We build robot cells that load and unload lathes with round blanks and rings. Each cell needs a three-jaw centric pneumatic gripper, whose jaws move together so that a round part is always centred.

1. Quantity: 600 a year, at a middle price. You are a precision machine shop. Tooling money covers small, simple tools only, and one fitter builds each unit at a bench.
2. Grip at 6 bar with short fingers, summed over the jaws: 3,100 N closing and 3,330 N opening. Stroke: 13 mm per jaw, in 0.2 s. Centring must repeat within 0.02 mm.
3. Workpieces weigh up to 15.5 kg; fingers reach up to 160 mm forward. Each jaw must bear 2,240 N along the gripper's axis, 115 N m tilting it along its travel and 95 N m tilting it sideways.
4. Limits without fingers: 180 mm diameter with jaws open, 75 mm height, 3 kg.
5. Our flat robot adapters have three screws on a 112 mm circle, midway between the jaws, one of them on the air side. Some are M10 from behind, others M8 from the front. Two 6 mm dowels, standing 11 mm out, sit on the same circle, square to the air side.
6. Our fingers take two M6 screws 24 mm apart, with 10 mm centring sleeves, at about 35 and 59 mm from the centre when closed.
7. Air: filtered, 2 to 8 bar, through G1/8 hoses or straight through the adapter. The adapter's two outlets are 30 mm apart, on a line 53 mm from the centre, with 5 x 1.5 O-rings.
8. We add switches later: M8 x 1 inductive, settable over the whole stroke, or 4 x 22 mm round magnetic.
9. Our spring-loaded ejector star has three feet on a 72 mm circle between the jaws. They go into 14 mm bores, are 12 mm long in all, and have collars 3 mm thick for 16 mm seats.
10. Surroundings: 5 to 90 °C, dry chips, IP40. Purge air at up to 1 bar is available through an M5 fitting.

# The design

## What the grip asks for

A 15.5 kg part weighs 152 N. With friction of 0.1 at the fingers and a factor of two, it needs 3,040 N, so 3,100 N closing is enough only if the fingers reach that friction. Each jaw gives 1,033 N closing and 1,110 N opening.

Long fingers set another limit. 1,110 N at 160 mm is 178 N m, above the 115 N m asked of a jaw. The rated grip is therefore allowed to about 100 mm, and the 3,800 N expected at 6 bar to about 90 mm. At 160 mm a jaw may give 719 N, which by the expected grip means about 3.7 bar closing or 3.4 bar opening.

## One wedge moves three jaws

| Option | At the brief's limits | Result |
|---|---|---|
| Three radial cylinders | 1,110 N at 6 bar needs a 49 mm bore each before friction, plus a linkage to keep step | rejected |
| Central piston, wedge at 45° | 95 mm bore leaves about 2,600 N closing at a friction of 0.12; 3,100 N needs a bore of 103 mm, which cuts into the M10 threads on the 112 circle | rejected |
| Wedge at 30° | 22.5 mm travel; wedge chamber and cylinder each grow 5.5 mm, to 78 mm height | rejected |
| Wedge at 37.5° | 17 mm travel gives 13.04 mm at the jaw, before play; 67 mm height | chosen |
| Jaw guides of screwed-in steel strips | 3,600 ground strips a year, each to be fitted | rejected on cost |
| T-slots cut in the housing | no extra pieces | chosen |

The wedge has three slanted T-slots, and each jaw ends in a slanted hook. The slot's floor pushes the jaw open; two lips draw it closed.

## From air to finger

- Bore 95 and stem 28 give 7,088 mm² opening and 6,472 mm² closing. At 6 bar that is 4,253 and 3,883 N.
- Divided by tan 37.5°, the jaws would get 5,542 and 5,061 N without friction. The brief needs 60 and 61% of that. Friction of 0.12 at hooks and guides leaves about 69%: 3,800 and 3,500 N.
- At 8 bar each hook's lips carry 5,178 / 3 / sin 37.5° = 2.8 kN when closing. Two strips of about 3.2 x 6.2 mm see 71 MPa, which calls for hardened steel on both sides. Root radii of 1 mm on the hook and 1.5 mm in the slot keep the corner stress to an estimated 520 MPa, still to be tested.
- Closing pulls the piston against its M8 screw with 5.2 kN. Tightened to 24 N m, the screw holds about 24 / (0.2 x 8) = 15 kN.
- The rear cover sees 0.8 MPa over 100 mm diameter, 6.3 kN, or 1.05 kN on each of six M5 screws.

To save height, the piston's dish passes over a hub in the cylinder floor and stops on it when open. Its crown stops in the rear cover when closed.

The moving group runs on two bearings: the wedge's head in a 51 mm chamber and an acetal ring in the bore. The stem passes the wall between them with clearance, and only its seal touches it.

## Jaws in an aluminium T-slot

The guide is 30 mm wide and 14 mm high, under a 21 mm neck. The worst place is fully open, where about 37 mm of lip still holds the jaw.

- Tilt along the travel: 115 N m over a 25 mm arm is 4.6 kN. On 12 mm of two 4 mm strips that is 48 MPa.
- Sideways tilt: 95 N m over 24 mm is 4.0 kN. On one 4 x 37 mm strip that is 27 MPa.

7075-T6 yields above 400 MPa, so both pressures are low. Fatigue at the slot's sharp corners and wear of the coating must still be worked out. Each jaw is ground to its own slot, for 0.03 to 0.05 mm play, because centring depends on it.

A shelf on each jaw runs under the centre cover and keeps the slot closed when the jaw moves out.

## Air, chips and switches

Both G1/8 ports meet lengthwise 4.5 mm drillings, which also run to the adapter face, where M5 plugs close them. A stroke takes 120 cm³ in 0.2 s, or 38 m/s in the drilling. Milled crescents lead the air into each end of the cylinder, outside the seal's travel.

Purge air enters at an M5 port, runs round the wedge in a groove and leaves through the guides. The port lies in the flat beside a screw channel, because in the channel the head of an M8 screw from the front would cover it. Its drilling slants 15° toward the centre line; a straight one would cut into a jaw's slot. A 10 mm spot face seats the fitting. The ejector's bores stop at 13 mm, 3.4 mm from the purge drilling.

Inductive switches sit behind two jaws in clamp brackets. An adjustable steel cam in each of those jaws passes 0.7 mm from the switch. Magnetic switches go in two slots behind the third jaw and read two magnets in the piston. There is no wiring inside; hoses and switch cables run outside.

## Pieces at 600 a year

| Piece | Material | Process | What it asks of the shape |
|---|---|---|---|
| Housing | aluminium 7075-T6 | turned, milled, fine-bored, hard anodised | slots open outward; allowance for coating |
| Rear cover | aluminium 7075-T6 | turned, milled, hard anodised | two chuckings |
| Piston | aluminium 7075-T6 | turned, drilled, anodised | grooves open at the rim |
| Wedge | 16MnCr5 | turned, slotted, case hardened, ground | slots run right through |
| Jaw, 3 | 16MnCr5 | milled, case hardened, ground, phosphated | straight guide faces |
| Switch cam, 2 | 11SMnPb30 | milled, blackened | holes from one end |
| Centre cover | acetal | moulded | draft; barbs on flexible tongues |
| Sensor bracket, 2 | PA6-GF30 | moulded | draft; slide for the bore |

A cast housing would need a large tool and the same finishing cuts. The two moulded pieces need only small tools. Screws, pins, plugs, magnets, guide ring, NBR seals and the check valve supplied with each gripper are bought.

## Building and opening it

1. Press in the cover pin and fit the stem seal. Put the cams in two jaws.
2. Slide the jaws in from outside, 19 mm short of closed.
3. Lower the wedge from the front. Funnels at its slots catch the hooks, and it draws the jaws in.
4. Fit the piston from the rear, then its screw, the cover seals and the rear cover.
5. Snap in the centre cover, screw on the brackets, run in, test and set the cams.

Piston seals are reached through the rear cover. The stem seal and jaws need the wedge out as well.

## Check against the brief

- Price, tooling and the fitter's time: to be costed before release. Tooling is two small moulds, one of them with a slide.
- Grip: 3,500 N closing and 3,800 N opening expected; to be tested.
- Stroke: 13.045 mm less 0.076 mm for play at the hook is 12.97 mm, so 13 mm is just missed. The piston's travel must grow by 0.04 mm plus the tolerances of its stops. Time of 0.2 s and running at 2 bar, with the check valve in the lines, and repeatability of 0.02 mm: to be tested. If centring strays, the wedge's 0.05 mm play in its chamber must shrink.
- 15.5 kg: with short fingers, 3,100 N is only 2% above the 3,040 N needed; to be tested with the grip. With 160 mm fingers at reduced pressure, friction holds at most about 11 kg, so there the target is missed unless the fingers hold by shape. Long fingers for heavier parts must have a shoulder that carries the part, which the buyer has still to be asked for. Its shape, and the load it puts on the jaws, must still be worked out for each part.
- Jaw loads: 48 and 27 MPa for the moments; 2,240 N on two 4 x 37 mm strips is 8 MPa. Each is worked out alone; singly and together they are to be tested.
- Size: met, 162 of 180 mm diameter open and 67 of 75 mm height. Mass: met, 2.57 of 3 kg.
- Adapter, finger, air, switch and ejector interfaces: met in size. Whether the piston's magnets work their switches from 14 mm away is to be tested.
- IP40: gaps into the wedge chamber are 0.5 mm at most; to be tested. Seals at 90 °C: to be tested, as is centring, because the slots then outgrow the jaws by about 0.025 mm.

Trade-offs, some still open:

- Grip is lost with the air, so the part can fall. Each gripper is therefore supplied with a double piloted check valve, which goes into the air lines close to the gripper and keeps the cylinder shut. Its hand vent empties the cylinder before service. The valve's holding time with 15.5 kg is to be tested before release.
- The guides have no wipers, so fine chips rely on purge air. If tests show chips getting in, the jaws need wipers.
- Jaws are matched to their slots and do not interchange.
- A rigidly held, off-centre part can put the whole piston force on one hook, three times its normal share. That is an estimated 1,560 MPa in the hook's corner, which it isn't shown to bear. It also pushes the wedge sideways, and near the open end slots and niches interrupt the chamber wall that supports it. The robot must be free to float when the gripper closes on a part in the chuck, and when the chuck closes on a part in the gripper. The instructions supplied with the gripper make this a condition of use, to which the buyer hasn't agreed yet; without it, the hooks must be made stronger. How stiff the float may be is to be tested.

The model doesn't yet include the shouldered fingers or the check valve.

design.py (build123d, millimetres) builds the pieces and their assembly, and ends with product, the parts list, where each made piece names the folder of its shop programs. Its other words: bodies: what moves as one, the first standing still; joins: how the copies of a body hold; joints: a tree, each at 0 in the pose drawn; flexible: thin and springy; stops: copies that meet at the end of a range; couples: gears, screws, belts and cables; cables: drawn only; order: each copy with the way it comes from, and how far; show: about six seconds of the product at work; stands: false if it is held, hung or bolted down; mounted: what a wall, door or bench holds; part_of: the larger machine; yearly: how many are made in a year; spec: the ratings, loads, sizes and flows of such a product; aside: pushed off its place meanwhile; drives: what moves each axis; tools: tool points with their payload. Part 1 of 2:

FILE: design.py
"""Three-jaw centric pneumatic gripper, size 125, long stroke, with its jaws closed."""

import math

from build123d import *


# Layout
JAW_ANGLES = (90, 210, 330)
FLAT_ANGLES = (30, 150, 270)
BRACKET_ANGLES = JAW_ANGLES[1:]
MAGNET_ANGLE = JAW_ANGLES[0]
PORT_SIDE = FLAT_ANGLES[2]
JAW_PROUD = 1
EDGE = 0.4
LEAD_IN = 0.3
THREAD_LEAD = 0.2
COAT = 0.02  # what hard anodising adds to each face of the housing and the rear cover
PHOSPHATE = 0.005  # what phosphating adds to each face of a jaw

# Drive
BORE_D = 95
STEM_D = 28
PISTON_TRAVEL = 17
WEDGE_ANGLE = 37.5  # from the centre line
SLOPE = math.tan(math.radians(WEDGE_ANGLE))
JAW_STROKE = PISTON_TRAVEL * SLOPE
RATED_BAR, MOST_BAR = 6, 8
STROKE_SECONDS = 0.2
CLOSING_N, OPENING_N, AXIAL_N = 3100, 3330, 2240
LONGEST_FINGER, ROLL_NM, PITCH_NM = 160, 95, 115

# Housing: heights count from its front face
HEAD_D, HEAD_H = 140, 38.5
BARREL_D, HOUSING_H, BARREL_BLEND = 126, 60, 1
FLAT_R, LEDGE_H, BEVEL = 56, 22, 3.5
FLAT_BLEND = 2
BEVEL_BREAK, BEVEL_BREAK_LEAN = 0.15, 30  # the broken edge at each end of a bevel: its depth, and its angle from upright
LEDGE_EDGE_ANGLE = 34.5  # the ledge's broken edge ends where the cutter nears the flat
CHANNEL_D, CHANNEL_BLEND = 15, 1.5
NECK_W, LIP_H = 21, 9
GUIDE_W, GUIDE_FLOOR = 30, 23
RELIEF_W, RELIEF_DEPTH = 16, 0.2
RELIEF_END, RELIEF_CORNER = 40, 6  # further in, the whole floor bears the jaw's hook
CAM_WAY_W, CAM_WAY_DEPTH = 6, 1.4
CAM_WAY_END, CAM_WAY_CORNER = 44, 2.5  # it ends blind, which keeps chips out of the wedge chamber
STAR_PCD = 72  # seats for a spring-loaded pusher star
STAR_SEAT_D, STAR_SEAT_DEPTH = 16, 3.5
STAR_BORE_D = 14
STAR_BORE_DEPTH = 13
CAP_SEAT_D = 54
CAP_SEAT_DEPTH = 0.6
NICHE_ANGLE, NICHE_CORNER, NICHE_DEPTH = 26, 3, 9  # three niches take the centre cover's tongues
SNAP_D, SNAP_W, SNAP_DEPTH = 20, 2.5, 0.9  # a pocket in each holds the cover and keeps it from turning
SNAP_R, SNAP_Z = CAP_SEAT_D / 2 + SNAP_DEPTH - SNAP_D / 2, NICHE_DEPTH - SNAP_W
CHAMBER_D, CHAMBER_FLOOR = 51, 28.5  # the front bearing of piston and wedge, 51 H7 once coated
CHAMBER_CUT_D, BORE_CUT_D = CHAMBER_D + 2 * COAT, BORE_D + 2 * COAT  # the bore is the rear bearing, 95 H8 once coated and polished
BORE_FLOOR = 28
HUB_D, HUB_TOP, HUB_EDGE = 60, 33.5, 1  # closes the wedge chamber and stops the piston
STEM_CLEAR_D = STEM_D + 0.3  # only the seal touches the stem
MOUTH_D, MOUTH_DEPTH, BORE_LEAD_H = 96, 4.1, 0.9  # lets the piston seal pass air inlet A untouched
STEM_GROOVE_D, STEM_GROOVE_W = 31.3, 2.65  # for an O-ring 28 x 2
STEM_SEAL_Z = (CHAMBER_FLOOR + HUB_TOP) / 2
GLAND_D, GLAND_DEPTH = 100, 1.15  # for an O-ring 97 x 1.5

# Robot side
MOUNT_PCD = 112
MOUNT_CORE_D = 8.5  # passes an M8 socket screw from the front
MOUNT_THREAD, MOUNT_THREAD_DEPTH = 10, 15  # M10
DOWEL_ANGLES, DOWEL_D, DOWEL_DEPTH = (0, 180), 6, 6  # 6 H7 for ISO 2338 dowels
DOWEL_CORE_D, DOWEL_DRILL_DEPTH = 5.8, 7
COVER_PCD = 110
COVER_SCREW_ANGLES = tuple(a + side * 18 for a in JAW_ANGLES for side in (-1, 1))
COVER_SCREW, COVER_SCREW_L, COVER_THREAD_DEPTH, COVER_DRILL_DEPTH = 5, 16, 12, 15
COVER_PIN_ANGLE = 130

# Air: port A opens, port B closes
PORT_ANGLES = (PORT_SIDE + 15, PORT_SIDE - 15)
PORT_Z = 50
PORT_THREAD, PORT_PITCH, PORT_CORE_D = 9.728, 0.907, 8.8  # G1/8, ISO 228
PORT_THREAD_DEPTH, PORT_DEPTH = 10.5, 12  # 8.5 of full thread, for ISO 16030 and ISO 1179 studs, and 2 for the tap's lead
SPOT_D, SPOT_DEPTH = 16, 0.6
FEED_POINTS = ((15, -53), (-15, -53))  # lengthwise drillings A and B
FEED_D, FEED_DEPTHS = 4.5, (HOUSING_H - PORT_Z, HOUSING_H - BORE_FLOOR)
FEED_POCKET_D = 8  # for an O-ring 5 x 1.5
FEED_THREAD, PLUG_L, PLUG_SINK = 5, 5, 0.5  # M5 direct-feed ports
CRESCENT_D, CRESCENT_W, CRESCENT_R = 19, 2, 44.6  # lead the drillings into the bore
CRESCENT_ZS = (56, BORE_FLOOR)
SCALLOP_D, SCALLOP_R = CRESCENT_D + 0.4, 37.5  # in the hub, where the cutter for crescent B goes down
PURGE_Z, PURGE_THREAD, PURGE_THREAD_DEPTH = 18, 5, 7  # M5
PURGE_ANGLE, PURGE_R, PURGE_SPOT_D = PORT_SIDE + 15, 56.5, 10  # beside the screw channel, clear of an M8 screw's head
PURGE_DEPTH = PURGE_R - CHAMBER_D / 2 + 1
PURGE_RING_D, PURGE_RING_W = 54, 3  # leads the purge air round the wedge into the guides

# Switch seats
RECESS_W = 25
RECESS_R, RECESS_CORNER = 56, 3.5
SWITCH_R, SWITCH_WINDOW_D = 63, 5.8
SWITCH_D, SWITCH_STOP_Z = 8.2, 24.8  # stops an M8 x 1 inductive switch 0.7 from the cam
REED_D, REED_R, REED_PITCH, REED_END_Z = 4.2, 54.4, 10, 26.5  # slots for 4 x 22 round magnetic switches
CABLE_POCKET_Z = 29  # the switch for "closed" lies with its tip to the rear, and its cable leaves through this pocket

# Rear cover: heights count from its joint face
COVER_T = 6
SWITCH_NOTCH_D = 14
REED_NOTCH_W, REED_NOTCH_R = 18, 52
SPIGOT_D, SPIGOT_H = MOUTH_D - 0.04 - 4 * COAT, 3
STOP_FACE_D = 41  # the floor of the hollow that takes the piston's crown
MOUNT_CLEAR_D, DOWEL_CLEAR_D, COVER_CLEAR_D = 11, 6.2, 5.5
HEAD_SINK = 0.2  # countersunk heads lie below their face

# Piston: heights count from the front of its rim
PISTON_D, PISTON_H, RIM_T = BORE_D - 0.5, 14.5, 11
DISH_D, DISH_DEPTH, DISH_ROOT = HUB_D + 2, 5, 2  # passes over the housing's hub
CROWN_D, CROWN_FOOT_D = 36, 76  # the rear thickens toward the middle without a step
BAND_GROOVE_D, BAND_GROOVE_Z, BAND_GROOVE_W = 91.9, 1.1, 4.15  # for a guide ring 4 x 1.55
BAND_W, BAND_PLAY, BAND_GAP = 4, 0.02, 3
SEAL_GROOVE_D, SEAL_GROOVE_Z, SEAL_GROOVE_W = 90.5, 6.35, 3.15
X_RING_CORD = 2.62  # AS568-153
STEM_SEAT_DEPTH, STEM_SEAT_ROOT, STEM_SEAT_LEAD = 2, 0.5, 0.2
STEM_SEAT_Z = DISH_DEPTH + STEM_SEAT_DEPTH
PISTON_SCREW, PISTON_SCREW_L, PISTON_CLEAR_D = 8, 20, 8.5
MAGNET_D, MAGNET_H, MAGNET_R = 6, 5, 40.5  # grade N42H, like poles to the front
MAGNET_POCKET_D, MAGNET_POCKET_DEPTH = MAGNET_D + 0.1, 9.5
INDEX_R, INDEX_DEPTH = 10, 3.5  # the pin that turns the magnets toward their switches
PISTON_Z = JAW_PROUD + HUB_TOP + PISTON_TRAVEL - DISH_DEPTH

# Wedge: heights count from its front face
WEDGE_D, WEDGE_T = CHAMBER_D - 0.05, 10
WEDGE_Z = JAW_PROUD + CHAMBER_FLOOR - 0.5 - WEDGE_T
WEDGE_H = PISTON_Z + STEM_SEAT_Z - WEDGE_Z
GRIP_D, GRIP_DEPTH = 12, 6  # the fitting mandrel holds the wedge by this bore
STEM_FIT_D = STEM_D - 0.03  # centres the piston by its 28 H7 seat
STEM_LEAD, STEM_LEAD_H = 0.5, 0.9  # passes the stem seal
STEM_THREAD_DEPTH, STEM_DRILL_DEPTH = 15, 20
SCREW_POCKET_D = 12.2  # for an O-ring 9 x 1.5
HOOK_R = 11  # where the hook's inner face meets the wedge's front face
HOOK_W, HOOK_T, WEB_W = 16, 4, 7
HOOK_PLAY = 0.03  # on each face
HOOK_ROOT, LIP_ROOT = 1, 1.5  # radii in the corners that carry the closing force
SLOT_W, SLOT_NECK_W = HOOK_W + 2 * LIP_ROOT, WEB_W + 2 * (HOOK_ROOT + 0.1)
LIP_GROOVE_W = 7.2
FUNNEL_L, FUNNEL_LEAD, FUNNEL_DEPTH = 6, 0.6, 1.5  # a 45 degree lead-in round the rear mouth of each slot
FUNNEL_W, FUNNEL_R = SLOT_W + 2 * FUNNEL_LEAD, HOOK_R + WEDGE_T * SLOPE - FUNNEL_LEAD + FUNNEL_L / 2
CATCH_OUT = 19  # the slots catch jaws that stand so far out, give or take 2

# Jaw: x counts from the centre line with the jaw closed, z from the finger face
JAW_W, JAW_INNER, JAW_OUTER = 20, 28, 66.5
GUIDE_PLAY = 0.02 + COAT + PHOSPHATE  # on each face; each jaw is ground to its own coated slot, for 0.03 to 0.05 in all
FLANGE_W = GUIDE_W - 2 * GUIDE_PLAY
FLANGE_Z = JAW_PROUD + LIP_H + GUIDE_PLAY
JAW_H = JAW_PROUD + GUIDE_FLOOR - GUIDE_PLAY
JAW_TIP, TIP_GAP, SHELF_Z = 1.5, 0.6, 2  # the pointed tips of the closed jaws stay TIP_GAP apart
ROOT = 0.5  # radius in the other inside corners
FINGER_PITCH = 24
FINGER_XS = tuple((JAW_INNER + JAW_OUTER + side * FINGER_PITCH) / 2 for side in (-1, 1))
SLEEVE_D, SLEEVE_DEPTH, SLEEVE_LEAD = 10, 3.5, 0.5  # 10 H7 for centring sleeves
FINGER_THREAD = 6  # M6
FINGER_THREAD_DEPTH, FINGER_DRILL_DEPTH = 12.5, 15
POCKET_W, POCKET_Z = 12.5, 17
POCKET_END, POCKET_CORNER = 46.5, 1.8
HEEL_POCKET_END, HEEL_POCKET_Y = 39, 0.5  # on one side the pocket runs on, for the cam's heel
TRENCH_END, TRENCH_W, THREAD_WALL = 30, 3, 3  # takes the cam screw's tip behind the wall with its thread

# Switch cam: x counts from its outer face, z from its sole
CAM_L, CAM_W, CAM_H, CAM_CORNER = 4.5, POCKET_W - 0.1, 6.8, 1.4
HEEL_L, HEEL_Y, HEEL_ROOT = 11, HEEL_POCKET_Y + ROOT, 2.5  # takes the two screws' couple to the pocket's walls
NOSE_W, NOSE_H = 5, 1.3
CAM_CLOSED_X = 64.5  # set fully out, its nose lies under the switch when the jaws are closed
CAM_OPEN_X = CAM_CLOSED_X - round(JAW_STROKE)  # set fully in, when they are open
CAM_SCREW_Z, PULL_Y, PUSH_Y = CAM_H / 2, -2.5, (HEEL_Y + CAM_W / 2) / 2  # one screw pulls the cam; one pushes it, at 0.2 N m, and jams it between the walls
CAM_SCREW, PULL_CLEAR_D, PULL_HEAD_D, PULL_HEAD_DEPTH = 2.5, 2.7, 5, 2.7
LOCK_SCREW, PULL_L, PUSH_L = 3, 18, 20
TRENCH_Z = POCKET_Z + CAM_SCREW_Z - TRENCH_W / 2

# Sensor bracket: z counts outward from its seat, y along the switch
BRACKET_W, BRACKET_H, BRACKET_T = 20.5, 16, 13.5
BRACKET_CORNER, BRACKET_ROUND = 1.5, 0.6
BRACKET_Z = 49.5
BRACKET_SCREW, BRACKET_SCREW_L, BRACKET_SCREW_X, BRACKET_SCREW_PITCH = 3, 16, 6.4, 7.5
BRACKET_CLEAR_D, BRACKET_HEAD_D, BRACKET_HEAD_DEPTH = 3.2, 6, 3  # a head has more play in its counterbore than its shank in the hole
FIXING_POINTS = tuple((-BRACKET_SCREW_X, side * BRACKET_SCREW_PITCH / 2) for side in (-1, 1))
CLAMP_POINT = (BRACKET_SCREW_X, 0)
BRACKET_THREAD_DEPTH, BRACKET_DRILL_DEPTH = 6.3, 7.2
SCREW_SEAT = BRACKET_T - BRACKET_HEAD_DEPTH
CLAMP_SEAT = SCREW_SEAT + 0.5  # the slack clamp screw stands proud, and has thread left to draw the leg onto a switch
CLAMP_D, SLIT_W = 8, 1  # clamps an M8 x 1 inductive switch
CORED_L, CORED_W, CORED_CORNER = 8.8, 2.6, 0.8  # in the seat leg only: the leg under the clamp screw's head is solid

# Centre cover: z counts from its outer face
CAP_Z = 0.4  # its face lies so far below the finger faces that fingers pass over it
CAP_PLAY = 0.4  # room for the disc to grow in its seat up to 90 C; the barbs centre it
CAP_D, CAP_CHAMFER, CAP_CHAMFER_H = CAP_SEAT_D - CAP_PLAY, 0.9, JAW_PROUD - CAP_Z
LABEL_D, LABEL_FLAT_R, LABEL_DEPTH = 46, 21.5, 0.15  # the label's seat, with a flat toward each jaw
CAP_T, CAP_H = CAP_CHAMFER_H + CAP_SEAT_DEPTH, CAP_CHAMFER_H + NICHE_DEPTH - 0.1
TONGUE_W, TONGUE_T, TONGUE_ROOT, TONGUE_LEAD, TONGUE_TAPER = 11.5, 0.9, 0.4, 0.1, 0.5
BARB, BARB_LAND, BARB_LEAD = 0.7, 0.3, 1.1  # its 45 degree back draws the cover home and lets go when prised
BARB_Z = CAP_CHAMFER_H + SNAP_Z + BARB

# Moulded pieces
DRAFT = 0.6
LEAN = math.tan(math.radians(DRAFT))

# Spring pins that clock the rear cover and the piston
PIN_D, PIN_L, PIN_DEPTH, PIN_CLEAR_D = 3, 8, 5, 3.1

# Metric coarse threads, socket sizes and drill points
PITCH = {2.5: 0.45, 3: 0.5, 5: 0.8, 6: 1, 8: 1.25, 10: 1.5}
CORE = {2.5: 2.05, 3: 2.5, 5: 4.2, 6: 5, 8: 6.8, 10: 8.5}
CAP_HEAD, CAP_KEY, SET_KEY = {2.5: 4.5, 3: 5.5}, {2.5: 2, 3: 2.5}, {3: 1.5, 5: 2.5}
SINK_RATIO = 2.24  # head of an ISO 10642 screw
DRILL_ANGLE = 140
UP = (Align.CENTER, Align.CENTER, Align.MIN)


def polar(r, angle):
    return r * math.cos(math.radians(angle)), r * math.sin(math.radians(angle))


def turned(angles):
    return [Rot(0, 0, a) for a in angles]


def facing_out(angle, r, z):
    """A place on the barrel: its z points away from the centre line, its y to the rear."""
    return Plane((*polar(r, angle), z), x_dir=(*polar(1, angle + 90), 0), z_dir=(*polar(1, angle), 0)).location


def facing_front(x, y, z):
    return Location((x, y, z), (180, 0, 0))


def point_h(d):
    return d / 2 / math.tan(math.radians(DRILL_ANGLE / 2))


def spun(outline):
    """A body of revolution about z from its (r, z) outline."""
    with BuildPart(mode=Mode.PRIVATE) as body:
        with BuildSketch(Plane.XZ):
            with BuildLine():
                Polyline(*outline, close=True)
            make_face()
        revolve(axis=Axis.Z)
    return body.part


def hole(*steps, mouth=LEAD_IN, pointed=True, above=0):
    """The room of a hole that runs down from z = 0 through steps of (diameter, depth), with a chamfered mouth and a drill's point."""
    r = steps[0][0] / 2
    outline, top = [(0, above), (r + mouth + above, above)], mouth
    for d, depth in steps:
        outline += [(d / 2, -top), (d / 2, -depth)]
        top = depth
    outline.append((0, -top - pointed * point_h(steps[-1][0])))
    return spun(list(dict.fromkeys(outline)))


def cut(room, places):
    with Locations(*places):
        add(room, mode=Mode.SUBTRACT)


def circles_at(part, z):
    """The round edges at one height, smallest first."""
    return part.edges().filter_by(GeomType.CIRCLE).filter_by_position(Axis.Z, z, z).sort_by(SortBy.RADIUS)


def hook_x(z, out=0):
    """The radius at height z of a slanted face that lies so far outside the hook's inner face."""
    return HOOK_R + (z - WEDGE_Z) * SLOPE + out / math.cos(math.radians(WEDGE_ANGLE))


def flat_edge():
    """The wall of one flat, facing +x: corner blend, flat, screw channel, flat, corner blend."""
    corner_x = FLAT_R - FLAT_BLEND
    corner_angle = math.degrees(math.acos(corner_x / (HEAD_D / 2 - FLAT_BLEND)))
    corner_y = corner_x * math.tan(math.radians(corner_angle))
    lip_y = math.sqrt((CHANNEL_D / 2 + CHANNEL_BLEND) ** 2 - CHANNEL_BLEND**2)
    share = CHANNEL_D / (CHANNEL_D + 2 * CHANNEL_BLEND)
    lip_x = FLAT_R - CHANNEL_BLEND * share
    with BuildLine(mode=Mode.PRIVATE) as edge:
        for side in (-1, 1):
            RadiusArc(polar(HEAD_D / 2, side * corner_angle), (FLAT_R, side * corner_y), side * FLAT_BLEND)
            Line((FLAT_R, side * corner_y), (FLAT_R, side * lip_y))
            RadiusArc((FLAT_R, side * lip_y), (lip_x, side * lip_y * share), side * CHANNEL_BLEND)
        ThreePointArc((lip_x, -lip_y * share), (FLAT_R - CHANNEL_D / 2, 0), (lip_x, lip_y * share))
    return edge.wire()


def housing_front_outline():
    """Cover seat, and the wedge chamber with its purge ring."""
    seat, chamber, ring = CAP_SEAT_D / 2, CHAMBER_CUT_D / 2, PURGE_RING_D / 2
    low, high = PURGE_Z - PURGE_RING_W / 2, PURGE_Z + PURGE_RING_W / 2
    return [(seat + LEAD_IN, 0), (seat, LEAD_IN), (seat, CAP_SEAT_DEPTH), (chamber + LEAD_IN, CAP_SEAT_DEPTH), (chamber, CAP_SEAT_DEPTH + LEAD_IN),
            (chamber, low), (ring, low), (ring, high), (chamber, high), (chamber, CHAMBER_FLOOR)]


def housing_rear_outline():
    """Cover gland, cylinder bore with its wider mouth, the hub, and the stem's passage with its seal groove."""
    bore, mouth, hub, stem = BORE_CUT_D / 2, MOUTH_D / 2, HUB_D / 2, STEM_CLEAR_D / 2
    gland_z, mouth_z = HOUSING_H - GLAND_DEPTH, HOUSING_H - MOUTH_DEPTH
    low, high = STEM_SEAL_Z - STEM_GROOVE_W / 2, STEM_SEAL_Z + STEM_GROOVE_W / 2
    return [(GLAND_D / 2, HOUSING_H), (GLAND_D / 2, gland_z), (mouth + LEAD_IN, gland_z), (mouth, gland_z - LEAD_IN), (mouth, mouth_z),
            (bore, mouth_z - BORE_LEAD_H), (bore, BORE_FLOOR), (hub, BORE_FLOOR), (hub, HUB_TOP - HUB_EDGE), (hub - HUB_EDGE, HUB_TOP),
            (stem + LEAD_IN, HUB_TOP), (stem, HUB_TOP - LEAD_IN), (stem, high),
            (STEM_GROOVE_D / 2, high), (STEM_GROOVE_D / 2, low), (stem, low), (stem, CHAMBER_FLOOR + LEAD_IN),
            (stem + LEAD_IN, CHAMBER_FLOOR)]


def toward_feeds(r):
    return [polar(r, math.degrees(math.atan2(y, x))) for x, y in FEED_POINTS]


def reed_points(r):
    return [tuple((Rot(0, 0, MAGNET_ANGLE) * Pos(r, side * REED_PITCH / 2)).position)[:2] for side in (-1, 1)]


def bracket_screw_places(points, z):
    return [facing_out(a, RECESS_R, BRACKET_Z) * Pos(x, y, z) for a in BRACKET_ANGLES for x, y in points]


def head_x(y):
    return math.sqrt((HEAD_D / 2) ** 2 - y**2)


def ledge_edge():
    """The broken edge of a ledge, facing +x: along the head and along the upper flat."""
    def corner(r):
        return (r - 2 * EDGE, LEDGE_H - EDGE), (r + EDGE, LEDGE_H - EDGE), (r + EDGE, LEDGE_H + 2 * EDGE)

    with BuildPart(mode=Mode.PRIVATE) as edge:
        with BuildSketch(Plane.XZ.rotated((0, 0, -LEDGE_EDGE_ANGLE))):
            Polygon(*corner(HEAD_D / 2), align=None)
        revolve(axis=Axis.Z, revolution_arc=2 * LEDGE_EDGE_ANGLE)
        with BuildSketch(Plane.XZ):
            Polygon(*corner(BARREL_D / 2), align=None)
        extrude(amount=HEAD_D / 4, both=True)
    return edge.part


def bevel_break(side):
    """The plane of the broken edge at one end of a bevel that faces +x; its x runs along the edge."""
    low, high = (Vector(FLAT_R - BEVEL + z, side * head_x(FLAT_R - BEVEL + z), z) for z in (0, BEVEL))
    run, lean = high - low, math.radians(BEVEL_BREAK_LEAN)
    heading = math.atan2(run.Y, run.X) + side * math.acos(run.Z * math.tan(lean) / math.hypot(run.X, run.Y))
    normal = Vector(*polar(math.cos(lean), math.degrees(heading)), -math.sin(lean))
    return Plane((low + high) / 2 - normal * BEVEL_BREAK, x_dir=run, z_dir=normal)


def blind_groove(width, end, corner, depth):
    """A groove in a T-slot's floor that is open to the outside only, facing +x."""
    with BuildPart(mode=Mode.PRIVATE) as groove:
        with BuildSketch(Plane.XY.offset(GUIDE_FLOOR)), Locations((end, 0)):
            RectangleRounded(HEAD_D / 2, width, corner, align=(Align.MIN, Align.CENTER))
        extrude(amount=depth)
    return groove.part


def cam_way():
    """The way for a cam's nose, with its broken edge, facing +x."""
    with BuildPart(mode=Mode.PRIVATE) as way:
        add(blind_groove(CAM_WAY_W, CAM_WAY_END, CAM_WAY_CORNER, CAM_WAY_DEPTH))
        with BuildSketch(Plane.YZ.offset(head_x(CAM_WAY_W / 2) - EDGE)), Locations((0, GUIDE_FLOOR)):
            Rectangle(CAM_WAY_W, 2 * CAM_WAY_DEPTH)
        extrude(amount=2 * EDGE, taper=-45)
    return way.part


def slot_mouth():
    """The lead-in round a T-slot where it leaves the head, facing +x."""
    head, reach = HEAD_D / 2, EDGE + 0.3
    with BuildPart(mode=Mode.PRIVATE) as mouth:
        add(spun([(head - EDGE, LIP_H), (head - EDGE + reach, LIP_H - reach), (head - EDGE + reach, GUIDE_FLOOR + reach), (head - EDGE, GUIDE_FLOOR)]))
        Box(HEAD_D, GUIDE_W, HEAD_H, align=(Align.MIN, Align.CENTER, Align.MIN), mode=Mode.INTERSECT)
        for y, low, high in ((NECK_W / 2, 0, LIP_H), (GUIDE_W / 2, LIP_H, GUIDE_FLOOR)):
            x = head_x(y) - EDGE
            with BuildSketch(Plane.XY.offset(low)):
                Polygon((x, -y), (x + reach, -y - reach), (head + 1, 0), (x + reach, y + reach), (x, y), align=None)
            extrude(amount=high - low)
    return mouth.part


def make_housing():
    head, barrel = HEAD_D / 2, BARREL_D / 2
    outside = [(head - EDGE, 0), (head, EDGE), (head, HEAD_H - EDGE), (head - EDGE, HEAD_H), (barrel, HEAD_H),
               (barrel, HOUSING_H - LEAD_IN), (barrel - LEAD_IN, HOUSING_H)]
    with BuildPart() as housing:
        add(spun(outside + housing_rear_outline() + housing_front_outline()[::-1]))
        fillet(circles_at(housing, HEAD_H)[0], BARREL_BLEND)

        # Flats with their screw channels, ledges and bevels
        with BuildSketch(mode=Mode.PRIVATE) as flat:
            with BuildLine():
                wall = flat_edge()
                add(wall)
                low, high = sorted((wall @ 0, wall @ 1), key=lambda p: p.Y)
                Polyline(low, low * 1.4, high * 1.4, high)
            make_face()
        cut(extrude(flat.sketch, LEDGE_H, dir=(0, 0, 1), mode=Mode.PRIVATE), turned(FLAT_ANGLES))
        with BuildSketch(Plane.XY.offset(LEDGE_H)):
            with PolarLocations(head, 3, FLAT_ANGLES[0]):
                Rectangle(HEAD_D - BARREL_D, head)
        extrude(amount=HEAD_H + BARREL_BLEND - LEDGE_H, mode=Mode.SUBTRACT)
        with BuildSketch(Plane.XZ, mode=Mode.PRIVATE) as bevel:
            Polygon((FLAT_R - BEVEL, 0), (FLAT_R + 1, 0), (FLAT_R + 1, BEVEL + 1), align=None)
        cut(extrude(bevel.sketch, head, both=True, mode=Mode.PRIVATE), turned(FLAT_ANGLES))
        with Locations(*[turn * bevel_break(side).location for turn in turned(FLAT_ANGLES) for side in (-1, 1)]):
            Box(4 * BEVEL, BEVEL, BEVEL, align=UP, mode=Mode.SUBTRACT)
        cut(ledge_edge(), turned(FLAT_ANGLES))
        cut(spun([(0, 0), (CHANNEL_D / 2 + EDGE, 0), (0, CHANNEL_D / 2 + EDGE)]), [Pos(*polar(FLAT_R, a)) for a in FLAT_ANGLES])

        # T-slots, each with a relief toward its mouth; two have a way for a cam's nose
        half = [(NECK_W / 2 + LEAD_IN, 0), (NECK_W / 2, LEAD_IN), (NECK_W / 2, LIP_H), (GUIDE_W / 2, LIP_H), (GUIDE_W / 2, GUIDE_FLOOR)]
        with BuildSketch(Plane.YZ, mode=Mode.PRIVATE) as slot:
            Polygon(*half, *[(-y, z) for y, z in half[::-1]], align=None)
        cut(extrude(slot.sketch, head + 1, mode=Mode.PRIVATE), turned(JAW_ANGLES))
        cut(slot_mouth(), turned(JAW_ANGLES))
        cut(blind_groove(RELIEF_W, RELIEF_END, RELIEF_CORNER, RELIEF_DEPTH), turned(JAW_ANGLES))
        cut(cam_way(), turned(BRACKET_ANGLES))

        # Niches for the centre cover's tongues, and pockets for their barbs
        with BuildLine(mode=Mode.PRIVATE) as spine:
            CenterArc((0, 0), CAP_SEAT_D / 2 - NICHE_CORNER, -NICHE_ANGLE / 2, NICHE_ANGLE)
        with BuildSketch(), Locations(*turned(FLAT_ANGLES)):
            SlotArc(spine.edge(), 2 * NICHE_CORNER)
        extrude(amount=NICHE_DEPTH, dir=(0, 0, 1), mode=Mode.SUBTRACT)
        with Locations(*[(*polar(SNAP_R, a), SNAP_Z) for a in FLAT_ANGLES]):
            Cylinder(SNAP_D / 2, SNAP_W, align=UP, mode=Mode.SUBTRACT)

        # Stepped bores for a pusher star
        step_r, step_z = STAR_BORE_D / 2, STAR_SEAT_DEPTH
        cut(spun([(0, 0), (STAR_SEAT_D / 2 + EDGE, 0), (STAR_SEAT_D / 2, EDGE), (STAR_SEAT_D / 2, step_z), (step_r + EDGE, step_z),
                  (step_r, step_z + EDGE), (step_r, STAR_BORE_DEPTH), (0, STAR_BORE_DEPTH)]),
            [Pos(*polar(STAR_PCD / 2, a)) for a in FLAT_ANGLES])

        # Recesses behind the jaws, with the switch seats
        with BuildSketch(*[facing_out(a, RECESS_R, HEAD_H) for a in JAW_ANGLES]):
            RectangleRounded(RECESS_W, HOUSING_H, RECESS_CORNER, align=(Align.CENTER, Align.MIN))
        extrude(amount=head - RECESS_R, mode=Mode.SUBTRACT)
        with BuildSketch(facing_out(MAGNET_ANGLE, RECESS_R, CABLE_POCKET_Z)):
            RectangleRounded(REED_NOTCH_W, HOUSING_H, RECESS_CORNER, align=(Align.CENTER, Align.MIN))
        extrude(amount=head - RECESS_R, mode=Mode.SUBTRACT)
        with BuildSketch(Plane.XY.offset(REED_END_Z)):
            with Locations(*reed_points(REED_R)):
                Circle(REED_D / 2)
        extrude(amount=HOUSING_H - REED_END_Z, mode=Mode.SUBTRACT)
        cut(hole((SWITCH_D, HEAD_H - SWITCH_STOP_Z), (SWITCH_WINDOW_D, HEAD_H - GUIDE_FLOOR), mouth=0, pointed=False),
            [Pos(*polar(SWITCH_R, a), HEAD_H) for a in BRACKET_ANGLES])
        cut(hole((BRACKET_SCREW, BRACKET_THREAD_DEPTH), (CORE[BRACKET_SCREW], BRACKET_DRILL_DEPTH), mouth=THREAD_LEAD),
            bracket_screw_places((*FIXING_POINTS, CLAMP_POINT), 0))

        # Rear face: mounting threads, dowel holes, cover screws and cover pin
        cut(hole((MOUNT_THREAD, MOUNT_THREAD_DEPTH), (MOUNT_CORE_D, HOUSING_H - LEDGE_H), mouth=THREAD_LEAD, pointed=False),
            [Pos(*polar(MOUNT_PCD / 2, a), HOUSING_H) for a in FLAT_ANGLES])
        cut(hole((MOUNT_CORE_D, 1), mouth=EDGE, pointed=False), [facing_front(*polar(MOUNT_PCD / 2, a), LEDGE_H) for a in FLAT_ANGLES])
        cut(hole((DOWEL_D, DOWEL_DEPTH), (DOWEL_CORE_D, DOWEL_DRILL_DEPTH)), [Pos(*polar(MOUNT_PCD / 2, a), HOUSING_H) for a in DOWEL_ANGLES])
        cut(hole((COVER_SCREW, COVER_THREAD_DEPTH), (CORE[COVER_SCREW], COVER_DRILL_DEPTH), mouth=THREAD_LEAD),
            [Pos(*polar(COVER_PCD / 2, a), HOUSING_H) for a in COVER_SCREW_ANGLES])
        cut(hole((PIN_D, PIN_DEPTH)), [Pos(*polar(COVER_PCD / 2, COVER_PIN_ANGLE), HOUSING_H)])

        # Air: spot-faced ports, lengthwise drillings, crescents into the bore, purge port
        ports = [facing_out(a, barrel - SPOT_DEPTH, PORT_Z) for a in PORT_ANGLES]
        with Locations(*ports):
            Cylinder(SPOT_D / 2, 2 * SPOT_DEPTH, align=UP, mode=Mode.SUBTRACT)
        cut(hole((PORT_THREAD, PORT_THREAD_DEPTH), (PORT_CORE_D, PORT_DEPTH), mouth=THREAD_LEAD, pointed=False), ports)
        for point, depth, centre, z in zip(FEED_POINTS, FEED_DEPTHS, toward_feeds(CRESCENT_R), CRESCENT_ZS):
            cut(hole((FEED_POCKET_D, GLAND_DEPTH), (FEED_D, depth), mouth=0), [Pos(*point, HOUSING_H)])
            with Locations((*centre, z)):
                Cylinder(CRESCENT_D / 2, CRESCENT_W, align=UP, mode=Mode.SUBTRACT)
        with Locations((*toward_feeds(SCALLOP_R)[1], BORE_FLOOR)):
            Cylinder(SCALLOP_D / 2, HUB_TOP - BORE_FLOOR, align=UP, mode=Mode.SUBTRACT)
        purge = facing_out(PURGE_ANGLE, PURGE_R, PURGE_Z)
        with Locations(purge):
            Cylinder(PURGE_SPOT_D / 2, head - PURGE_R, align=UP, mode=Mode.SUBTRACT)
        cut(hole((PURGE_THREAD, PURGE_THREAD_DEPTH), (CORE[PURGE_THREAD], PURGE_DEPTH), mouth=THREAD_LEAD, above=1), [purge])
    return housing.part


def make_rear_cover():
    rim, spigot = BARREL_D / 2, SPIGOT_D / 2
    with BuildPart() as cover:
        add(spun([(0, 0), (STOP_FACE_D / 2, 0), (CROWN_FOOT_D / 2, -SPIGOT_H), (spigot - EDGE, -SPIGOT_H), (spigot, EDGE - SPIGOT_H), (spigot, 0),
                  (rim - LEAD_IN, 0), (rim, LEAD_IN), (rim, COVER_T - EDGE), (rim - EDGE, COVER_T), (0, COVER_T)]))

        # Notches that let the switches in from the rear
        with BuildSketch():
            with Locations(*[polar(SWITCH_R, a) for a in BRACKET_ANGLES]):
                Circle(SWITCH_NOTCH_D / 2)
            with PolarLocations(REED_NOTCH_R + REED_NOTCH_W / 2, 1, MAGNET_ANGLE):
                RectangleRounded(REED_NOTCH_W, REED_NOTCH_W, RECESS_CORNER)
        extrude(amount=COVER_T, mode=Mode.SUBTRACT)

        # Holes of the robot side, cover screws, cover pin and direct-feed ports
        sink = (SINK_RATIO * COVER_SCREW - COVER_CLEAR_D) / 2 + HEAD_SINK
        for d, mouth, points in ((MOUNT_CLEAR_D, LEAD_IN, [polar(MOUNT_PCD / 2, a) for a in FLAT_ANGLES]),
                                 (DOWEL_CLEAR_D, LEAD_IN, [polar(MOUNT_PCD / 2, a) for a in DOWEL_ANGLES]),
                                 (COVER_CLEAR_D, sink, [polar(COVER_PCD / 2, a) for a in COVER_SCREW_ANGLES]),
                                 (PIN_CLEAR_D, LEAD_IN, [polar(COVER_PCD / 2, COVER_PIN_ANGLE)]),
                                 (FEED_THREAD, THREAD_LEAD, FEED_POINTS)):
            cut(hole((d, COVER_T), mouth=mouth, pointed=False), [Pos(*p, COVER_T) for p in points])
    return cover.part


def make_piston():
    rim, dish, seat = PISTON_D / 2, DISH_D / 2, STEM_D / 2
    front = [(0, STEM_SEAT_Z), (seat, STEM_SEAT_Z), (seat, DISH_DEPTH + STEM_SEAT_LEAD), (seat + STEM_SEAT_LEAD, DISH_DEPTH), (dish, DISH_DEPTH),
             (dish, EDGE), (dish + EDGE, 0), (rim - EDGE, 0), (rim, EDGE)]
    grooves = [point for d, z, w in ((BAND_GROOVE_D, BAND_GROOVE_Z, BAND_GROOVE_W), (SEAL_GROOVE_D, SEAL_GROOVE_Z, SEAL_GROOVE_W))
               for point in ((rim, z), (d / 2, z), (d / 2, z + w), (rim, z + w))]
    rear = [(rim, RIM_T - EDGE), (rim - EDGE, RIM_T), (CROWN_FOOT_D / 2, RIM_T), (CROWN_D / 2, PISTON_H), (0, PISTON_H)]
    sink = (SINK_RATIO * PISTON_SCREW - PISTON_CLEAR_D) / 2 + HEAD_SINK
    with BuildPart() as piston:
        add(spun(front + grooves + rear))
        fillet(circles_at(piston, DISH_DEPTH)[-1], DISH_ROOT)
        fillet(circles_at(piston, STEM_SEAT_Z)[0], STEM_SEAT_ROOT)
        cut(hole((PISTON_CLEAR_D, PISTON_H), mouth=sink), [Pos(0, 0, PISTON_H)])
        cut(hole((MAGNET_POCKET_D, MAGNET_POCKET_DEPTH), mouth=0, pointed=False), [facing_front(*p, 0) for p in reed_points(MAGNET_R)])
        cut(hole((PIN_CLEAR_D, INDEX_DEPTH)), [facing_front(*polar(INDEX_R, MAGNET_ANGLE), STEM_SEAT_Z)])
    return piston.part


def across_hook(z):
    """Square to a hook, where its inner face reaches z: x runs out of the wedge's slot, z up the slope."""
    return Plane((HOOK_R, 0, z), x_dir=(1, 0, -SLOPE), z_dir=(SLOPE, 0, 1))


def make_wedge():
    head, stem = WEDGE_D / 2, STEM_FIT_D / 2
    with BuildPart() as wedge:
        add(spun([(0, 0), (head - EDGE, 0), (head, EDGE), (head, WEDGE_T - EDGE), (head - EDGE, WEDGE_T), (stem, WEDGE_T),
                  (stem, WEDGE_H - STEM_LEAD_H), (stem - STEM_LEAD, WEDGE_H), (0, WEDGE_H)]))
        fillet(circles_at(wedge, WEDGE_T)[0], ROOT)
        cut(hole((GRIP_D, GRIP_DEPTH), mouth=EDGE), [facing_front(0, 0, 0)])

        # Three slanted T-slots: the floor opens a jaw, the two lips close it
        with BuildSketch(across_hook(0), mode=Mode.PRIVATE) as slot:
            with Locations((HOOK_T / 2, 0)):
                RectangleRounded(HOOK_T + 2 * HOOK_PLAY, SLOT_W, LIP_ROOT)
                Rectangle(head, SLOT_NECK_W, align=(Align.MIN, Align.CENTER))
        cut(extrude(slot.sketch, head, both=True, mode=Mode.PRIVATE), turned(JAW_ANGLES))
        with BuildSketch(Plane.XY.offset(WEDGE_T), mode=Mode.PRIVATE) as funnel, Locations((FUNNEL_R, 0)):
            RectangleRounded(FUNNEL_L, FUNNEL_W, FUNNEL_DEPTH + 0.1)
        cut(extrude(funnel.sketch, -FUNNEL_DEPTH, taper=45, mode=Mode.PRIVATE), turned(JAW_ANGLES))

        # Stem end: seal pocket, thread for the piston screw, index pin
        cut(hole((SCREW_POCKET_D, GLAND_DEPTH), (PISTON_SCREW, STEM_THREAD_DEPTH), (CORE[PISTON_SCREW], STEM_DRILL_DEPTH), mouth=0), [Pos(0, 0, WEDGE_H)])
        cut(hole((PIN_D, PIN_DEPTH)), [Pos(*polar(INDEX_R, MAGNET_ANGLE), WEDGE_H)])
    return wedge.part


def tip_outline(inside):
    """A V that lies so far inside a jaw's third of the circle."""
    half_share = 180 / len(JAW_ANGLES)
    apex = inside / math.sin(math.radians(half_share))
    x, y = polar(GUIDE_W, half_share)
    return [(apex + x, -y), (apex, 0), (apex + x, y)]


def jaw_half_section():
    """(y, z) from the finger face round to the rear."""
    neck, flange = JAW_W / 2, FLANGE_W / 2
    return [(neck - EDGE, 0), (neck, EDGE), (neck, FLANGE_Z), (flange - EDGE, FLANGE_Z), (flange, FLANGE_Z + EDGE), (flange, JAW_H - EDGE), (flange - EDGE, JAW_H)]


def hook_end():
    """In the hook's outer face, at its rear edge: x runs up the slope, z into the hook."""
    return Plane((hook_x(JAW_H, HOOK_T), 0, JAW_H), x_dir=(SLOPE, 0, 1), z_dir=(-1, 0, SLOPE))


def make_jaw():
    half, wall = jaw_half_section(), POCKET_W / 2
    with BuildPart() as jaw:
        with BuildSketch(Plane.YZ.offset(JAW_TIP)) as section:
            Polygon(*half, *[(-y, z) for y, z in half[::-1]], align=None)
            fillet([v for v in section.vertices() if math.isclose(abs(v.X), JAW_W / 2) and v.Y > LIP_H], ROOT)
        extrude(amount=JAW_OUTER - JAW_TIP)

        # Shelf that passes under the centre cover, and the broken edge of the finger face above it
        with BuildSketch(Plane.XZ):
            Polygon((0, 0), (JAW_INNER + EDGE, 0), (JAW_INNER, EDGE), (JAW_INNER, SHELF_Z), (0, SHELF_Z), align=None)
        extrude(amount=JAW_W, both=True, mode=Mode.SUBTRACT)

        # Pointed tip, which clears the other two jaws
        with BuildSketch():
            Polygon(*tip_outline(TIP_GAP / 2), (-JAW_W, 0), align=None)
        extrude(amount=JAW_H, dir=(0, 0, 1), mode=Mode.SUBTRACT)

        # Slanted hook: its inner face, its flanks, and a groove each side for the wedge's lips
        with BuildSketch(across_hook(WEDGE_Z)):
            Rectangle(JAW_H, 2 * GUIDE_W, align=(Align.MAX, Align.CENTER))
            with GridLocations(0, HOOK_W + GUIDE_W, 1, 2):
                Rectangle(HOOK_T + LIP_GROOVE_W, GUIDE_W, align=(Align.MIN, Align.CENTER))
            with Locations((HOOK_T, 0)), GridLocations(0, WEB_W + GUIDE_W, 1, 2):
                RectangleRounded(LIP_GROOVE_W, GUIDE_W, HOOK_ROOT, align=(Align.MIN, Align.CENTER))
        extrude(amount=JAW_OUTER, both=True, mode=Mode.SUBTRACT)
        with BuildSketch(hook_end()), Locations((-LEAD_IN, 0)), GridLocations(0, WEB_W + GUIDE_W, 1, 2):
            RectangleRounded(HOOK_T, GUIDE_W, HOOK_ROOT, align=(Align.MIN, Align.CENTER))
        extrude(amount=HOOK_T / 2, both=True, mode=Mode.SUBTRACT)

        # Finger threads with their sleeve seats
        cut(hole((SLEEVE_D, SLEEVE_DEPTH), (FINGER_THREAD, FINGER_THREAD_DEPTH), (CORE[FINGER_THREAD], FINGER_DRILL_DEPTH), mouth=SLEEVE_LEAD),
            [facing_front(x, 0, 0) for x in FINGER_XS])
        fillet(circles_at(jaw, SLEEVE_DEPTH).group_by(SortBy.RADIUS)[-1], ROOT)

        # Cam pocket; the cam screw runs through its end wall into a trench
        with BuildSketch(Plane.XY.offset(POCKET_Z)) as pocket:
            Polygon((HEAD_D, wall), (HEEL_POCKET_END, wall), (HEEL_POCKET_END, HEEL_POCKET_Y), (POCKET_END, HEEL_POCKET_Y),
                    (POCKET_END, -wall), (HEAD_D, -wall), align=None)
            fillet(pocket.vertices().filter_by_position(Axis.X, 0, JAW_OUTER), POCKET_CORNER)
        extrude(amount=JAW_H, mode=Mode.SUBTRACT)
        floor = jaw.faces().filter_by(Plane.XY).filter_by_position(Axis.Z, POCKET_Z, POCKET_Z)[0]
        fillet(floor.edges().sort_by(Axis.X)[:-1], ROOT)
        with BuildSketch(Plane.XY.offset(TRENCH_Z)):
            with Locations((TRENCH_END, PULL_Y)):
                SlotOverall(POCKET_END - THREAD_WALL - TRENCH_END, TRENCH_W, align=(Align.MIN, Align.CENTER))
        extrude(amount=JAW_H, mode=Mode.SUBTRACT)
        fillet(jaw.faces().filter_by(Plane.XY).filter_by_position(Axis.Z, TRENCH_Z, TRENCH_Z).edges(), ROOT)
        cut(hole((CAM_SCREW, THREAD_WALL + TRENCH_W), mouth=0), [along_jaw(POCKET_END, PULL_Y, POCKET_Z + CAM_SCREW_Z)])
        chamfer(jaw.faces().sort_by(Axis.X)[-1].edges(), EDGE)
    return jaw.part


def along_jaw(x, y, z):
    """A place whose z points outward along a jaw."""
    return Location((x, y, z), (0, 90, 0))


def make_switch_cam():
    side = CAM_W / 2
    with BuildPart() as cam:
        with BuildSketch() as plan:
            Polygon((0, side), (-HEEL_L, side), (-HEEL_L, HEEL_Y), (-CAM_L, HEEL_Y), (-CAM_L, CAM_CORNER - side), (CAM_CORNER - CAM_L, -side), (0, -side), align=None)
            fillet(plan.vertices().sort_by_distance((-CAM_L, HEEL_Y, 0))[0], HEEL_ROOT)
        extrude(amount=CAM_H)
        chamfer(cam.edges().filter_by(Axis.Z).group_by(Axis.X)[0].sort_by(Axis.Y)[-1], EDGE)
        with BuildSketch(Plane.YZ), GridLocations(CAM_W, 0, 2, 1):
            RegularPolygon(ROOT, 4)
        extrude(amount=-HEEL_L, mode=Mode.SUBTRACT)
        Box(CAM_L, NOSE_W, CAM_H + NOSE_H, align=(Align.MAX, Align.CENTER, Align.MIN))
        cut(hole((PULL_HEAD_D, PULL_HEAD_DEPTH), (PULL_CLEAR_D, CAM_L + 1), mouth=0), [along_jaw(0, PULL_Y, CAM_SCREW_Z)])
        cut(hole((LOCK_SCREW, HEEL_L), mouth=0), [along_jaw(0, PUSH_Y, CAM_SCREW_Z)])
    return cam.part


def bracket_clamp_room():
    """The switch's straight bore, and the cored room and slit beside it, which widen toward the rear."""
    ends = [(Plane((0, side * BRACKET_H / 2, SWITCH_R - RECESS_R), x_dir=(1, 0, 0), z_dir=(0, -1, 0)), (1 + side) * BRACKET_H * LEAN) for side in (-1, 1)]
    with BuildPart(mode=Mode.PRIVATE) as room:
        with BuildSketch(ends[1][0]):
            Circle(CLAMP_D / 2)
        extrude(amount=BRACKET_H)
        for end, grow in ends:
            with BuildSketch(end), Locations((0, (SLIT_W + grow) / 2)):
                RectangleRounded(CORED_L + grow / 2, CORED_W + grow, CORED_CORNER, align=(Align.MIN, Align.MAX))
        loft()
        for end, grow in ends:
            with BuildSketch(end):
                Rectangle(BRACKET_W / 2, SLIT_W + grow, align=(Align.MIN, Align.CENTER))
        loft()
    return room.part


def make_sensor_bracket():
    clear = BRACKET_CLEAR_D / 2
    with BuildPart() as bracket:
        with BuildSketch():
            RectangleRounded(BRACKET_W, BRACKET_H, BRACKET_CORNER)
        extrude(amount=BRACKET_T, taper=DRAFT)
        fillet(bracket.faces().sort_by(Axis.Z)[-1].edges(), BRACKET_ROUND)
        add(bracket_clamp_room(), mode=Mode.SUBTRACT)

        # Counterbored screw holes; the clamp screw's hole in the seat leg draws the other way
        head = BRACKET_HEAD_D / 2
        for seat, points in ((SCREW_SEAT, FIXING_POINTS), (CLAMP_SEAT, [CLAMP_POINT])):
            cut(spun([(0, 0), (clear, 0), (clear + seat * LEAN, seat), (head - (BRACKET_T - seat) * LEAN, seat), (head, BRACKET_T), (0, BRACKET_T)]),
                [Pos(*p) for p in points])
        cut(bracket_seat_pin(), [Pos(*CLAMP_POINT)])
    return bracket.part


def bracket_seat_pin():
    clear, height = BRACKET_CLEAR_D / 2, SWITCH_R - RECESS_R
    return spun([(0, 0), (clear + 2 * height * LEAN, 0), (clear + height * LEAN, height), (0, height)])

def cap_outside():
    """The centre cover before it is hollowed: a drum with three lens-shaped barbs."""
    r, crest = CAP_D / 2, CAP_SEAT_D / 2 + BARB - SNAP_R
    face_r, land_z = r - (BARB_Z - CAP_CHAMFER_H) * LEAN, BARB_Z + BARB_LAND
    with BuildPart(mode=Mode.PRIVATE) as outside:
        add(spun([(0, 0), (face_r - CAP_CHAMFER, 0), (face_r, CAP_CHAMFER_H), (r, BARB_Z), (r, land_z), (r - TONGUE_LEAD, CAP_H), (0, CAP_H)]))
        with Locations(*[Rot(0, 0, a) * Pos(SNAP_R, 0) * Rot(0, 0, 180) for a in FLAT_ANGLES]):
            add(spun([(0, BARB_Z - BARB_LEAD), (crest - BARB_LEAD, BARB_Z - BARB_LEAD), (crest, BARB_Z), (crest, land_z), (crest - BARB_LEAD, CAP_H), (0, CAP_H)]))
        with BuildSketch():
            Circle(LABEL_D / 2)
            RegularPolygon(LABEL_FLAT_R, 3, major_radius=False, rotation=FLAT_ANGLES[0], mode=Mode.INTERSECT)
        extrude(amount=LABEL_DEPTH, mode=Mode.SUBTRACT)
    return outside.part


def tongue_lanes(reach):
    """A slab as thick as the centre cover's disc, with three tapered ridges as wide as its tongues."""
    root, tip = TONGUE_W / 2, TONGUE_W / 2 - TONGUE_TAPER
    with BuildPart(mode=Mode.PRIVATE) as lanes:
        Box(2 * reach, 2 * reach, CAP_T, align=UP)
        with BuildSketch(*[turn * Plane.YZ.offset(TONGUE_W).location for turn in turned(FLAT_ANGLES)]):
            Polygon((-root, CAP_T), (root, CAP_T), (tip, CAP_H), (-tip, CAP_H), align=None)
        extrude(amount=reach - TONGUE_W)
    return lanes.part


def make_centre_cover():
    inner = CAP_D / 2 - TONGUE_T
    with BuildPart() as cap:
        add(cap_outside())
        add(spun([(0, CAP_T), (inner - (CAP_H - CAP_T) * LEAN, CAP_T), (inner, CAP_H), (0, CAP_H)]), mode=Mode.SUBTRACT)
        fillet(circles_at(cap, CAP_T), TONGUE_ROOT)

        # Of the skirt three tongues are left, between the jaws
        add(tongue_lanes(CAP_D), mode=Mode.INTERSECT)
    return cap.part


def shank_outline(d, length):
    tip = 0.12 * d
    return [(0, -length), (d / 2 - tip, -length), (d / 2, tip - length)]


def socket(across_flats, top, depth):
    with BuildSketch(Plane.XY.offset(top)) as key:
        RegularPolygon(across_flats / 2, 6, major_radius=False)
    return extrude(key.sketch, -depth, mode=Mode.PRIVATE)


def cap_screw_blank(d, length):
    head = CAP_HEAD[d] / 2
    return spun(shank_outline(d, length) + [(d / 2, 0), (head, 0), (head, 0.9 * d), (head - 0.08 * d, d), (0, d)])


def make_cap_screw(d, length):
    """ISO 4762."""
    with BuildPart() as screw:
        add(cap_screw_blank(d, length))
        add(socket(CAP_KEY[d], d, 0.55 * d), mode=Mode.SUBTRACT)
    return screw.part


def make_fixing_screw():
    """ISO 14579, with a T10 hexalobular socket."""
    with BuildPart() as screw:
        add(cap_screw_blank(BRACKET_SCREW, BRACKET_SCREW_L))
        with BuildSketch(Plane.XY.offset(BRACKET_SCREW)):
            Circle(1.4)
            with PolarLocations(1.5, 6):
                Circle(0.5, mode=Mode.SUBTRACT)
        extrude(amount=-1.3, mode=Mode.SUBTRACT)
    return screw.part


def make_countersunk_screw(d, length, key):
    """ISO 10642."""
    head = SINK_RATIO * d / 2
    with BuildPart() as screw:
        add(spun(shank_outline(d, length) + [(d / 2, d / 2 - head), (head, 0), (0, 0)]))
        add(socket(key, 0, 0.44 * d), mode=Mode.SUBTRACT)
    return screw.part


def make_set_screw(d, length):
    """ISO 4026."""
    with BuildPart() as screw:
        add(spun(shank_outline(d, length) + [(d / 2, 0), (0, 0)]))
        add(socket(SET_KEY[d], 0, 1.6), mode=Mode.SUBTRACT)
    return screw.part


def make_spring_pin():
    """ISO 8752 slotted spring pin."""
    with BuildPart() as pin:
        Cylinder(PIN_D / 2, PIN_L, align=UP)
        chamfer(pin.edges().filter_by(GeomType.CIRCLE), LEAD_IN)
        Cylinder(PIN_D / 2 - 0.6, PIN_L, align=UP, mode=Mode.SUBTRACT)
        Box(PIN_D, 0.3, PIN_L, align=(Align.MIN, Align.CENTER, Align.MIN), mode=Mode.SUBTRACT)
    return pin.part


def make_magnet():
    with BuildPart() as magnet:
        Cylinder(MAGNET_D / 2, MAGNET_H, align=UP)
        chamfer(magnet.edges().filter_by(GeomType.CIRCLE), 0.15)
    return magnet.part


def make_o_ring(bore, cord):
    with BuildPart() as ring:
        Torus((bore + cord) / 2, cord / 2)
    return ring.part


def make_guide_ring():
    """Split ring that springs into its groove."""
    with BuildPart() as ring:
        with BuildSketch():
            Circle(BORE_D / 2 - BAND_PLAY)
            Circle(BAND_GROOVE_D / 2, mode=Mode.SUBTRACT)
            Rectangle(BORE_D, BAND_GAP, align=(Align.MIN, Align.CENTER), mode=Mode.SUBTRACT)
        extrude(amount=BAND_W / 2, both=True)
    return ring.part


def make_piston_seal():
    """Four-lobed ring, stretched onto its groove."""
    lobe = X_RING_CORD / 5
    with BuildPart() as ring:
        with BuildSketch(Plane.XZ):
            with Locations(((SEAL_GROOVE_D + BORE_D) / 4, 0)):
                Rectangle(X_RING_CORD - lobe, X_RING_CORD - lobe)
                with GridLocations(X_RING_CORD - 2 * lobe, X_RING_CORD - 2 * lobe, 2, 2):
                    Circle(lobe)
        revolve(axis=Axis.Z)
    return ring.part


REAR_Z = JAW_PROUD + HOUSING_H
TOP_Z = REAR_Z + COVER_T
STEM_END_Z = WEDGE_Z + WEDGE_H
ON_HOUSING = Pos(0, 0, JAW_PROUD)
CAMS = [Rot(0, 0, a) * Pos(x, 0, POCKET_Z) for a, x in zip(BRACKET_ANGLES, (CAM_CLOSED_X, CAM_OPEN_X))]
PULLS = [cam * along_jaw(-PULL_HEAD_DEPTH, PULL_Y, CAM_SCREW_Z) for cam in CAMS]
PUSHES = [turn * along_jaw(HEEL_POCKET_END + PUSH_L, PUSH_Y, POCKET_Z + CAM_SCREW_Z) for turn in turned(BRACKET_ANGLES)]

if __name__ == "__main__":
    jaw, cam, bracket, magnet, pin = make_jaw(), make_switch_cam(), make_sensor_bracket(), make_magnet(), make_spring_pin()
    cover_screw, plug = make_countersunk_screw(COVER_SCREW, COVER_SCREW_L, 3), make_set_screw(FEED_THREAD, PLUG_L)
    fixing_screw, clamp_screw, feed_seal = make_fixing_screw(), make_cap_screw(BRACKET_SCREW, BRACKET_SCREW_L), make_o_ring(5, 1.5)
    cam_screw, lock_screw = make_cap_screw(CAM_SCREW, PULL_L), make_set_screw(LOCK_SCREW, PUSH_L)
    assembly = Compound(children=[
        ON_HOUSING * make_housing(),  # Housing-1
        Pos(0, 0, REAR_Z) * make_rear_cover(),  # Rear cover-1
        Pos(0, 0, CAP_Z) * make_centre_cover(),  # Centre cover-1
        Pos(0, 0, PISTON_Z) * make_piston(),  # Piston-1
        Pos(0, 0, WEDGE_Z) * make_wedge(),  # Wedge-1
        *[place * jaw for place in turned(JAW_ANGLES)],  # Jaw
        *[place * cam for place in CAMS],  # Switch cam
        *[ON_HOUSING * facing_out(a, RECESS_R, BRACKET_Z) * bracket for a in BRACKET_ANGLES],  # Sensor bracket
        *[ON_HOUSING * place * fixing_screw for place in bracket_screw_places(FIXING_POINTS, SCREW_SEAT)],  # Fixing screw
        *[ON_HOUSING * place * clamp_screw for place in bracket_screw_places([CLAMP_POINT], CLAMP_SEAT)],  # Clamp screw
        *[Pos(*polar(COVER_PCD / 2, a), TOP_Z - HEAD_SINK) * cover_screw for a in COVER_SCREW_ANGLES],  # Cover screw
        Pos(*polar(COVER_PCD / 2, COVER_PIN_ANGLE), REAR_Z - PIN_DEPTH) * pin,  # Spring pin-1
        *[Pos(*p, TOP_Z - PLUG_SINK) * plug for p in FEED_POINTS],  # Port plug
        Pos(0, 0, PISTON_Z + PISTON_H - HEAD_SINK) * make_countersunk_screw(PISTON_SCREW, PISTON_SCREW_L, 5),  # Piston screw-1
        Pos(*polar(INDEX_R, MAGNET_ANGLE), STEM_END_Z - PIN_DEPTH) * pin,  # Spring pin-2
        *[Pos(*p, PISTON_Z + MAGNET_POCKET_DEPTH - MAGNET_H) * magnet for p in reed_points(MAGNET_R)],  # Magnet
        *[place * cam_screw for place in PULLS],  # Cam screw
        *[place * lock_screw for place in PUSHES],  # Lock screw
        Pos(0, 0, PISTON_Z + BAND_GROOVE_Z + BAND_GROOVE_W / 2) * make_guide_ring(),  # Guide ring-1
        Pos(0, 0, PISTON_Z + SEAL_GROOVE_Z + SEAL_GROOVE_W / 2) * make_piston_seal(),  # Piston seal-1
        Pos(0, 0, JAW_PROUD + STEM_SEAL_Z) * make_o_ring(STEM_D, 2),  # Stem seal-1
        Pos(0, 0, STEM_END_Z - GLAND_DEPTH / 2) * make_o_ring(9, 1.5),  # Screw seal-1
        Pos(0, 0, REAR_Z - GLAND_DEPTH / 2) * make_o_ring(97, 1.5),  # Cover seal-1
        *[Pos(*p, REAR_Z - GLAND_DEPTH / 2) * feed_seal for p in FEED_POINTS],  # Feed seal
    ])


def outward(angle, length=1):
    return [*polar(length, angle), 0]


def copies(name, count):
    return [f"{name}-{n}" for n in range(1, count + 1)]


REAR, FRONT = [0, 0, 1], [0, 0, -1]
OPENING_PUSH = round(math.pi * BORE_D**2 / 4 * RATED_BAR / 10, -1)
ANODISED = "#a8987f anodised aluminium"
JAW_SETS = [["Jaw-1"], *[[f"Jaw-{n + 1}", f"Switch cam-{n}", f"Cam screw-{n}", f"Lock screw-{n}"] for n in (1, 2)]]

product = {
    "name": "Three-jaw centric pneumatic gripper, size 125",
    "yearly": 600,
    "pieces": {
        "Housing": {"folder": "housing", "material": "aluminium 7075-T6", "finish": ANODISED},
        "Rear cover": {"folder": "rear_cover", "material": "aluminium 7075-T6", "finish": ANODISED},
        "Piston": {"folder": "piston", "material": "aluminium 7075-T6", "finish": "anodised aluminium"},
        "Wedge": {"folder": "wedge", "material": "case-hardening steel 16MnCr5", "finish": "steel"},
        "Jaw": {"folder": "jaw", "material": "case-hardening steel 16MnCr5", "finish": "#7f7e82 phosphated steel"},
        "Switch cam": {"folder": "switch_cam", "material": "free-cutting steel 11SMnPb30", "finish": "blackened steel"},
        "Centre cover": {"folder": "centre_cover", "material": "acetal (POM)", "finish": "#6e6e6e plastic"},
        "Sensor bracket": {"folder": "sensor_bracket", "material": "PA6-GF30", "finish": "#2a292b plastic"},
        "Fixing screw": {"bought": "hexalobular socket cap screw ISO 14579 M3x16", "material": "stainless steel 304", "finish": "stainless steel",
                         "threads": [{"male": True, "d": BRACKET_SCREW, "pitch": PITCH[BRACKET_SCREW], "from": [0, 0, 0], "to": [0, 0, -BRACKET_SCREW_L]}]},
        # The clamp screws are only snug until a switch is fitted; then they take 0.15 N m and low-strength thread locker
        "Clamp screw": {"bought": "ISO4762 M3x16", "finish": "stainless steel"},
        "Cover screw": {"bought": "ISO10642 M5x16"},
        "Port plug": {"bought": "ISO4026 M5x5"},
        "Piston screw": {"bought": "ISO10642 M8x20"},
        "Spring pin": {"bought": "slotted spring pin ISO 8752 3x8", "material": "spring steel"},
        "Magnet": {"bought": "MAGNET 6x5"},
        "Cam screw": {"bought": "ISO4762 M2.5x18", "finish": "stainless steel"},
        "Lock screw": {"bought": "ISO4026 M3x20", "finish": "blackened steel"},
        "Guide ring": {"bought": "split piston guide ring 95 x 91.9 x 4", "material": "acetal (POM)", "finish": "#e6e2d6 plastic", "flexible": True},
        "Piston seal": {"bought": "X-ring seal AS568-153, NBR 70", "material": "rubber NBR", "finish": "black rubber"},
        "Stem seal": {"bought": "ORING 28x2", "material": "rubber NBR"},
        "Screw seal": {"bought": "ORING 9x1.5", "material": "rubber NBR"},
        "Cover seal": {"bought": "ORING 97x1.5", "material": "rubber NBR"},
        "Feed seal": {"bought": "ORING 5x1.5", "material": "rubber NBR"},
    },
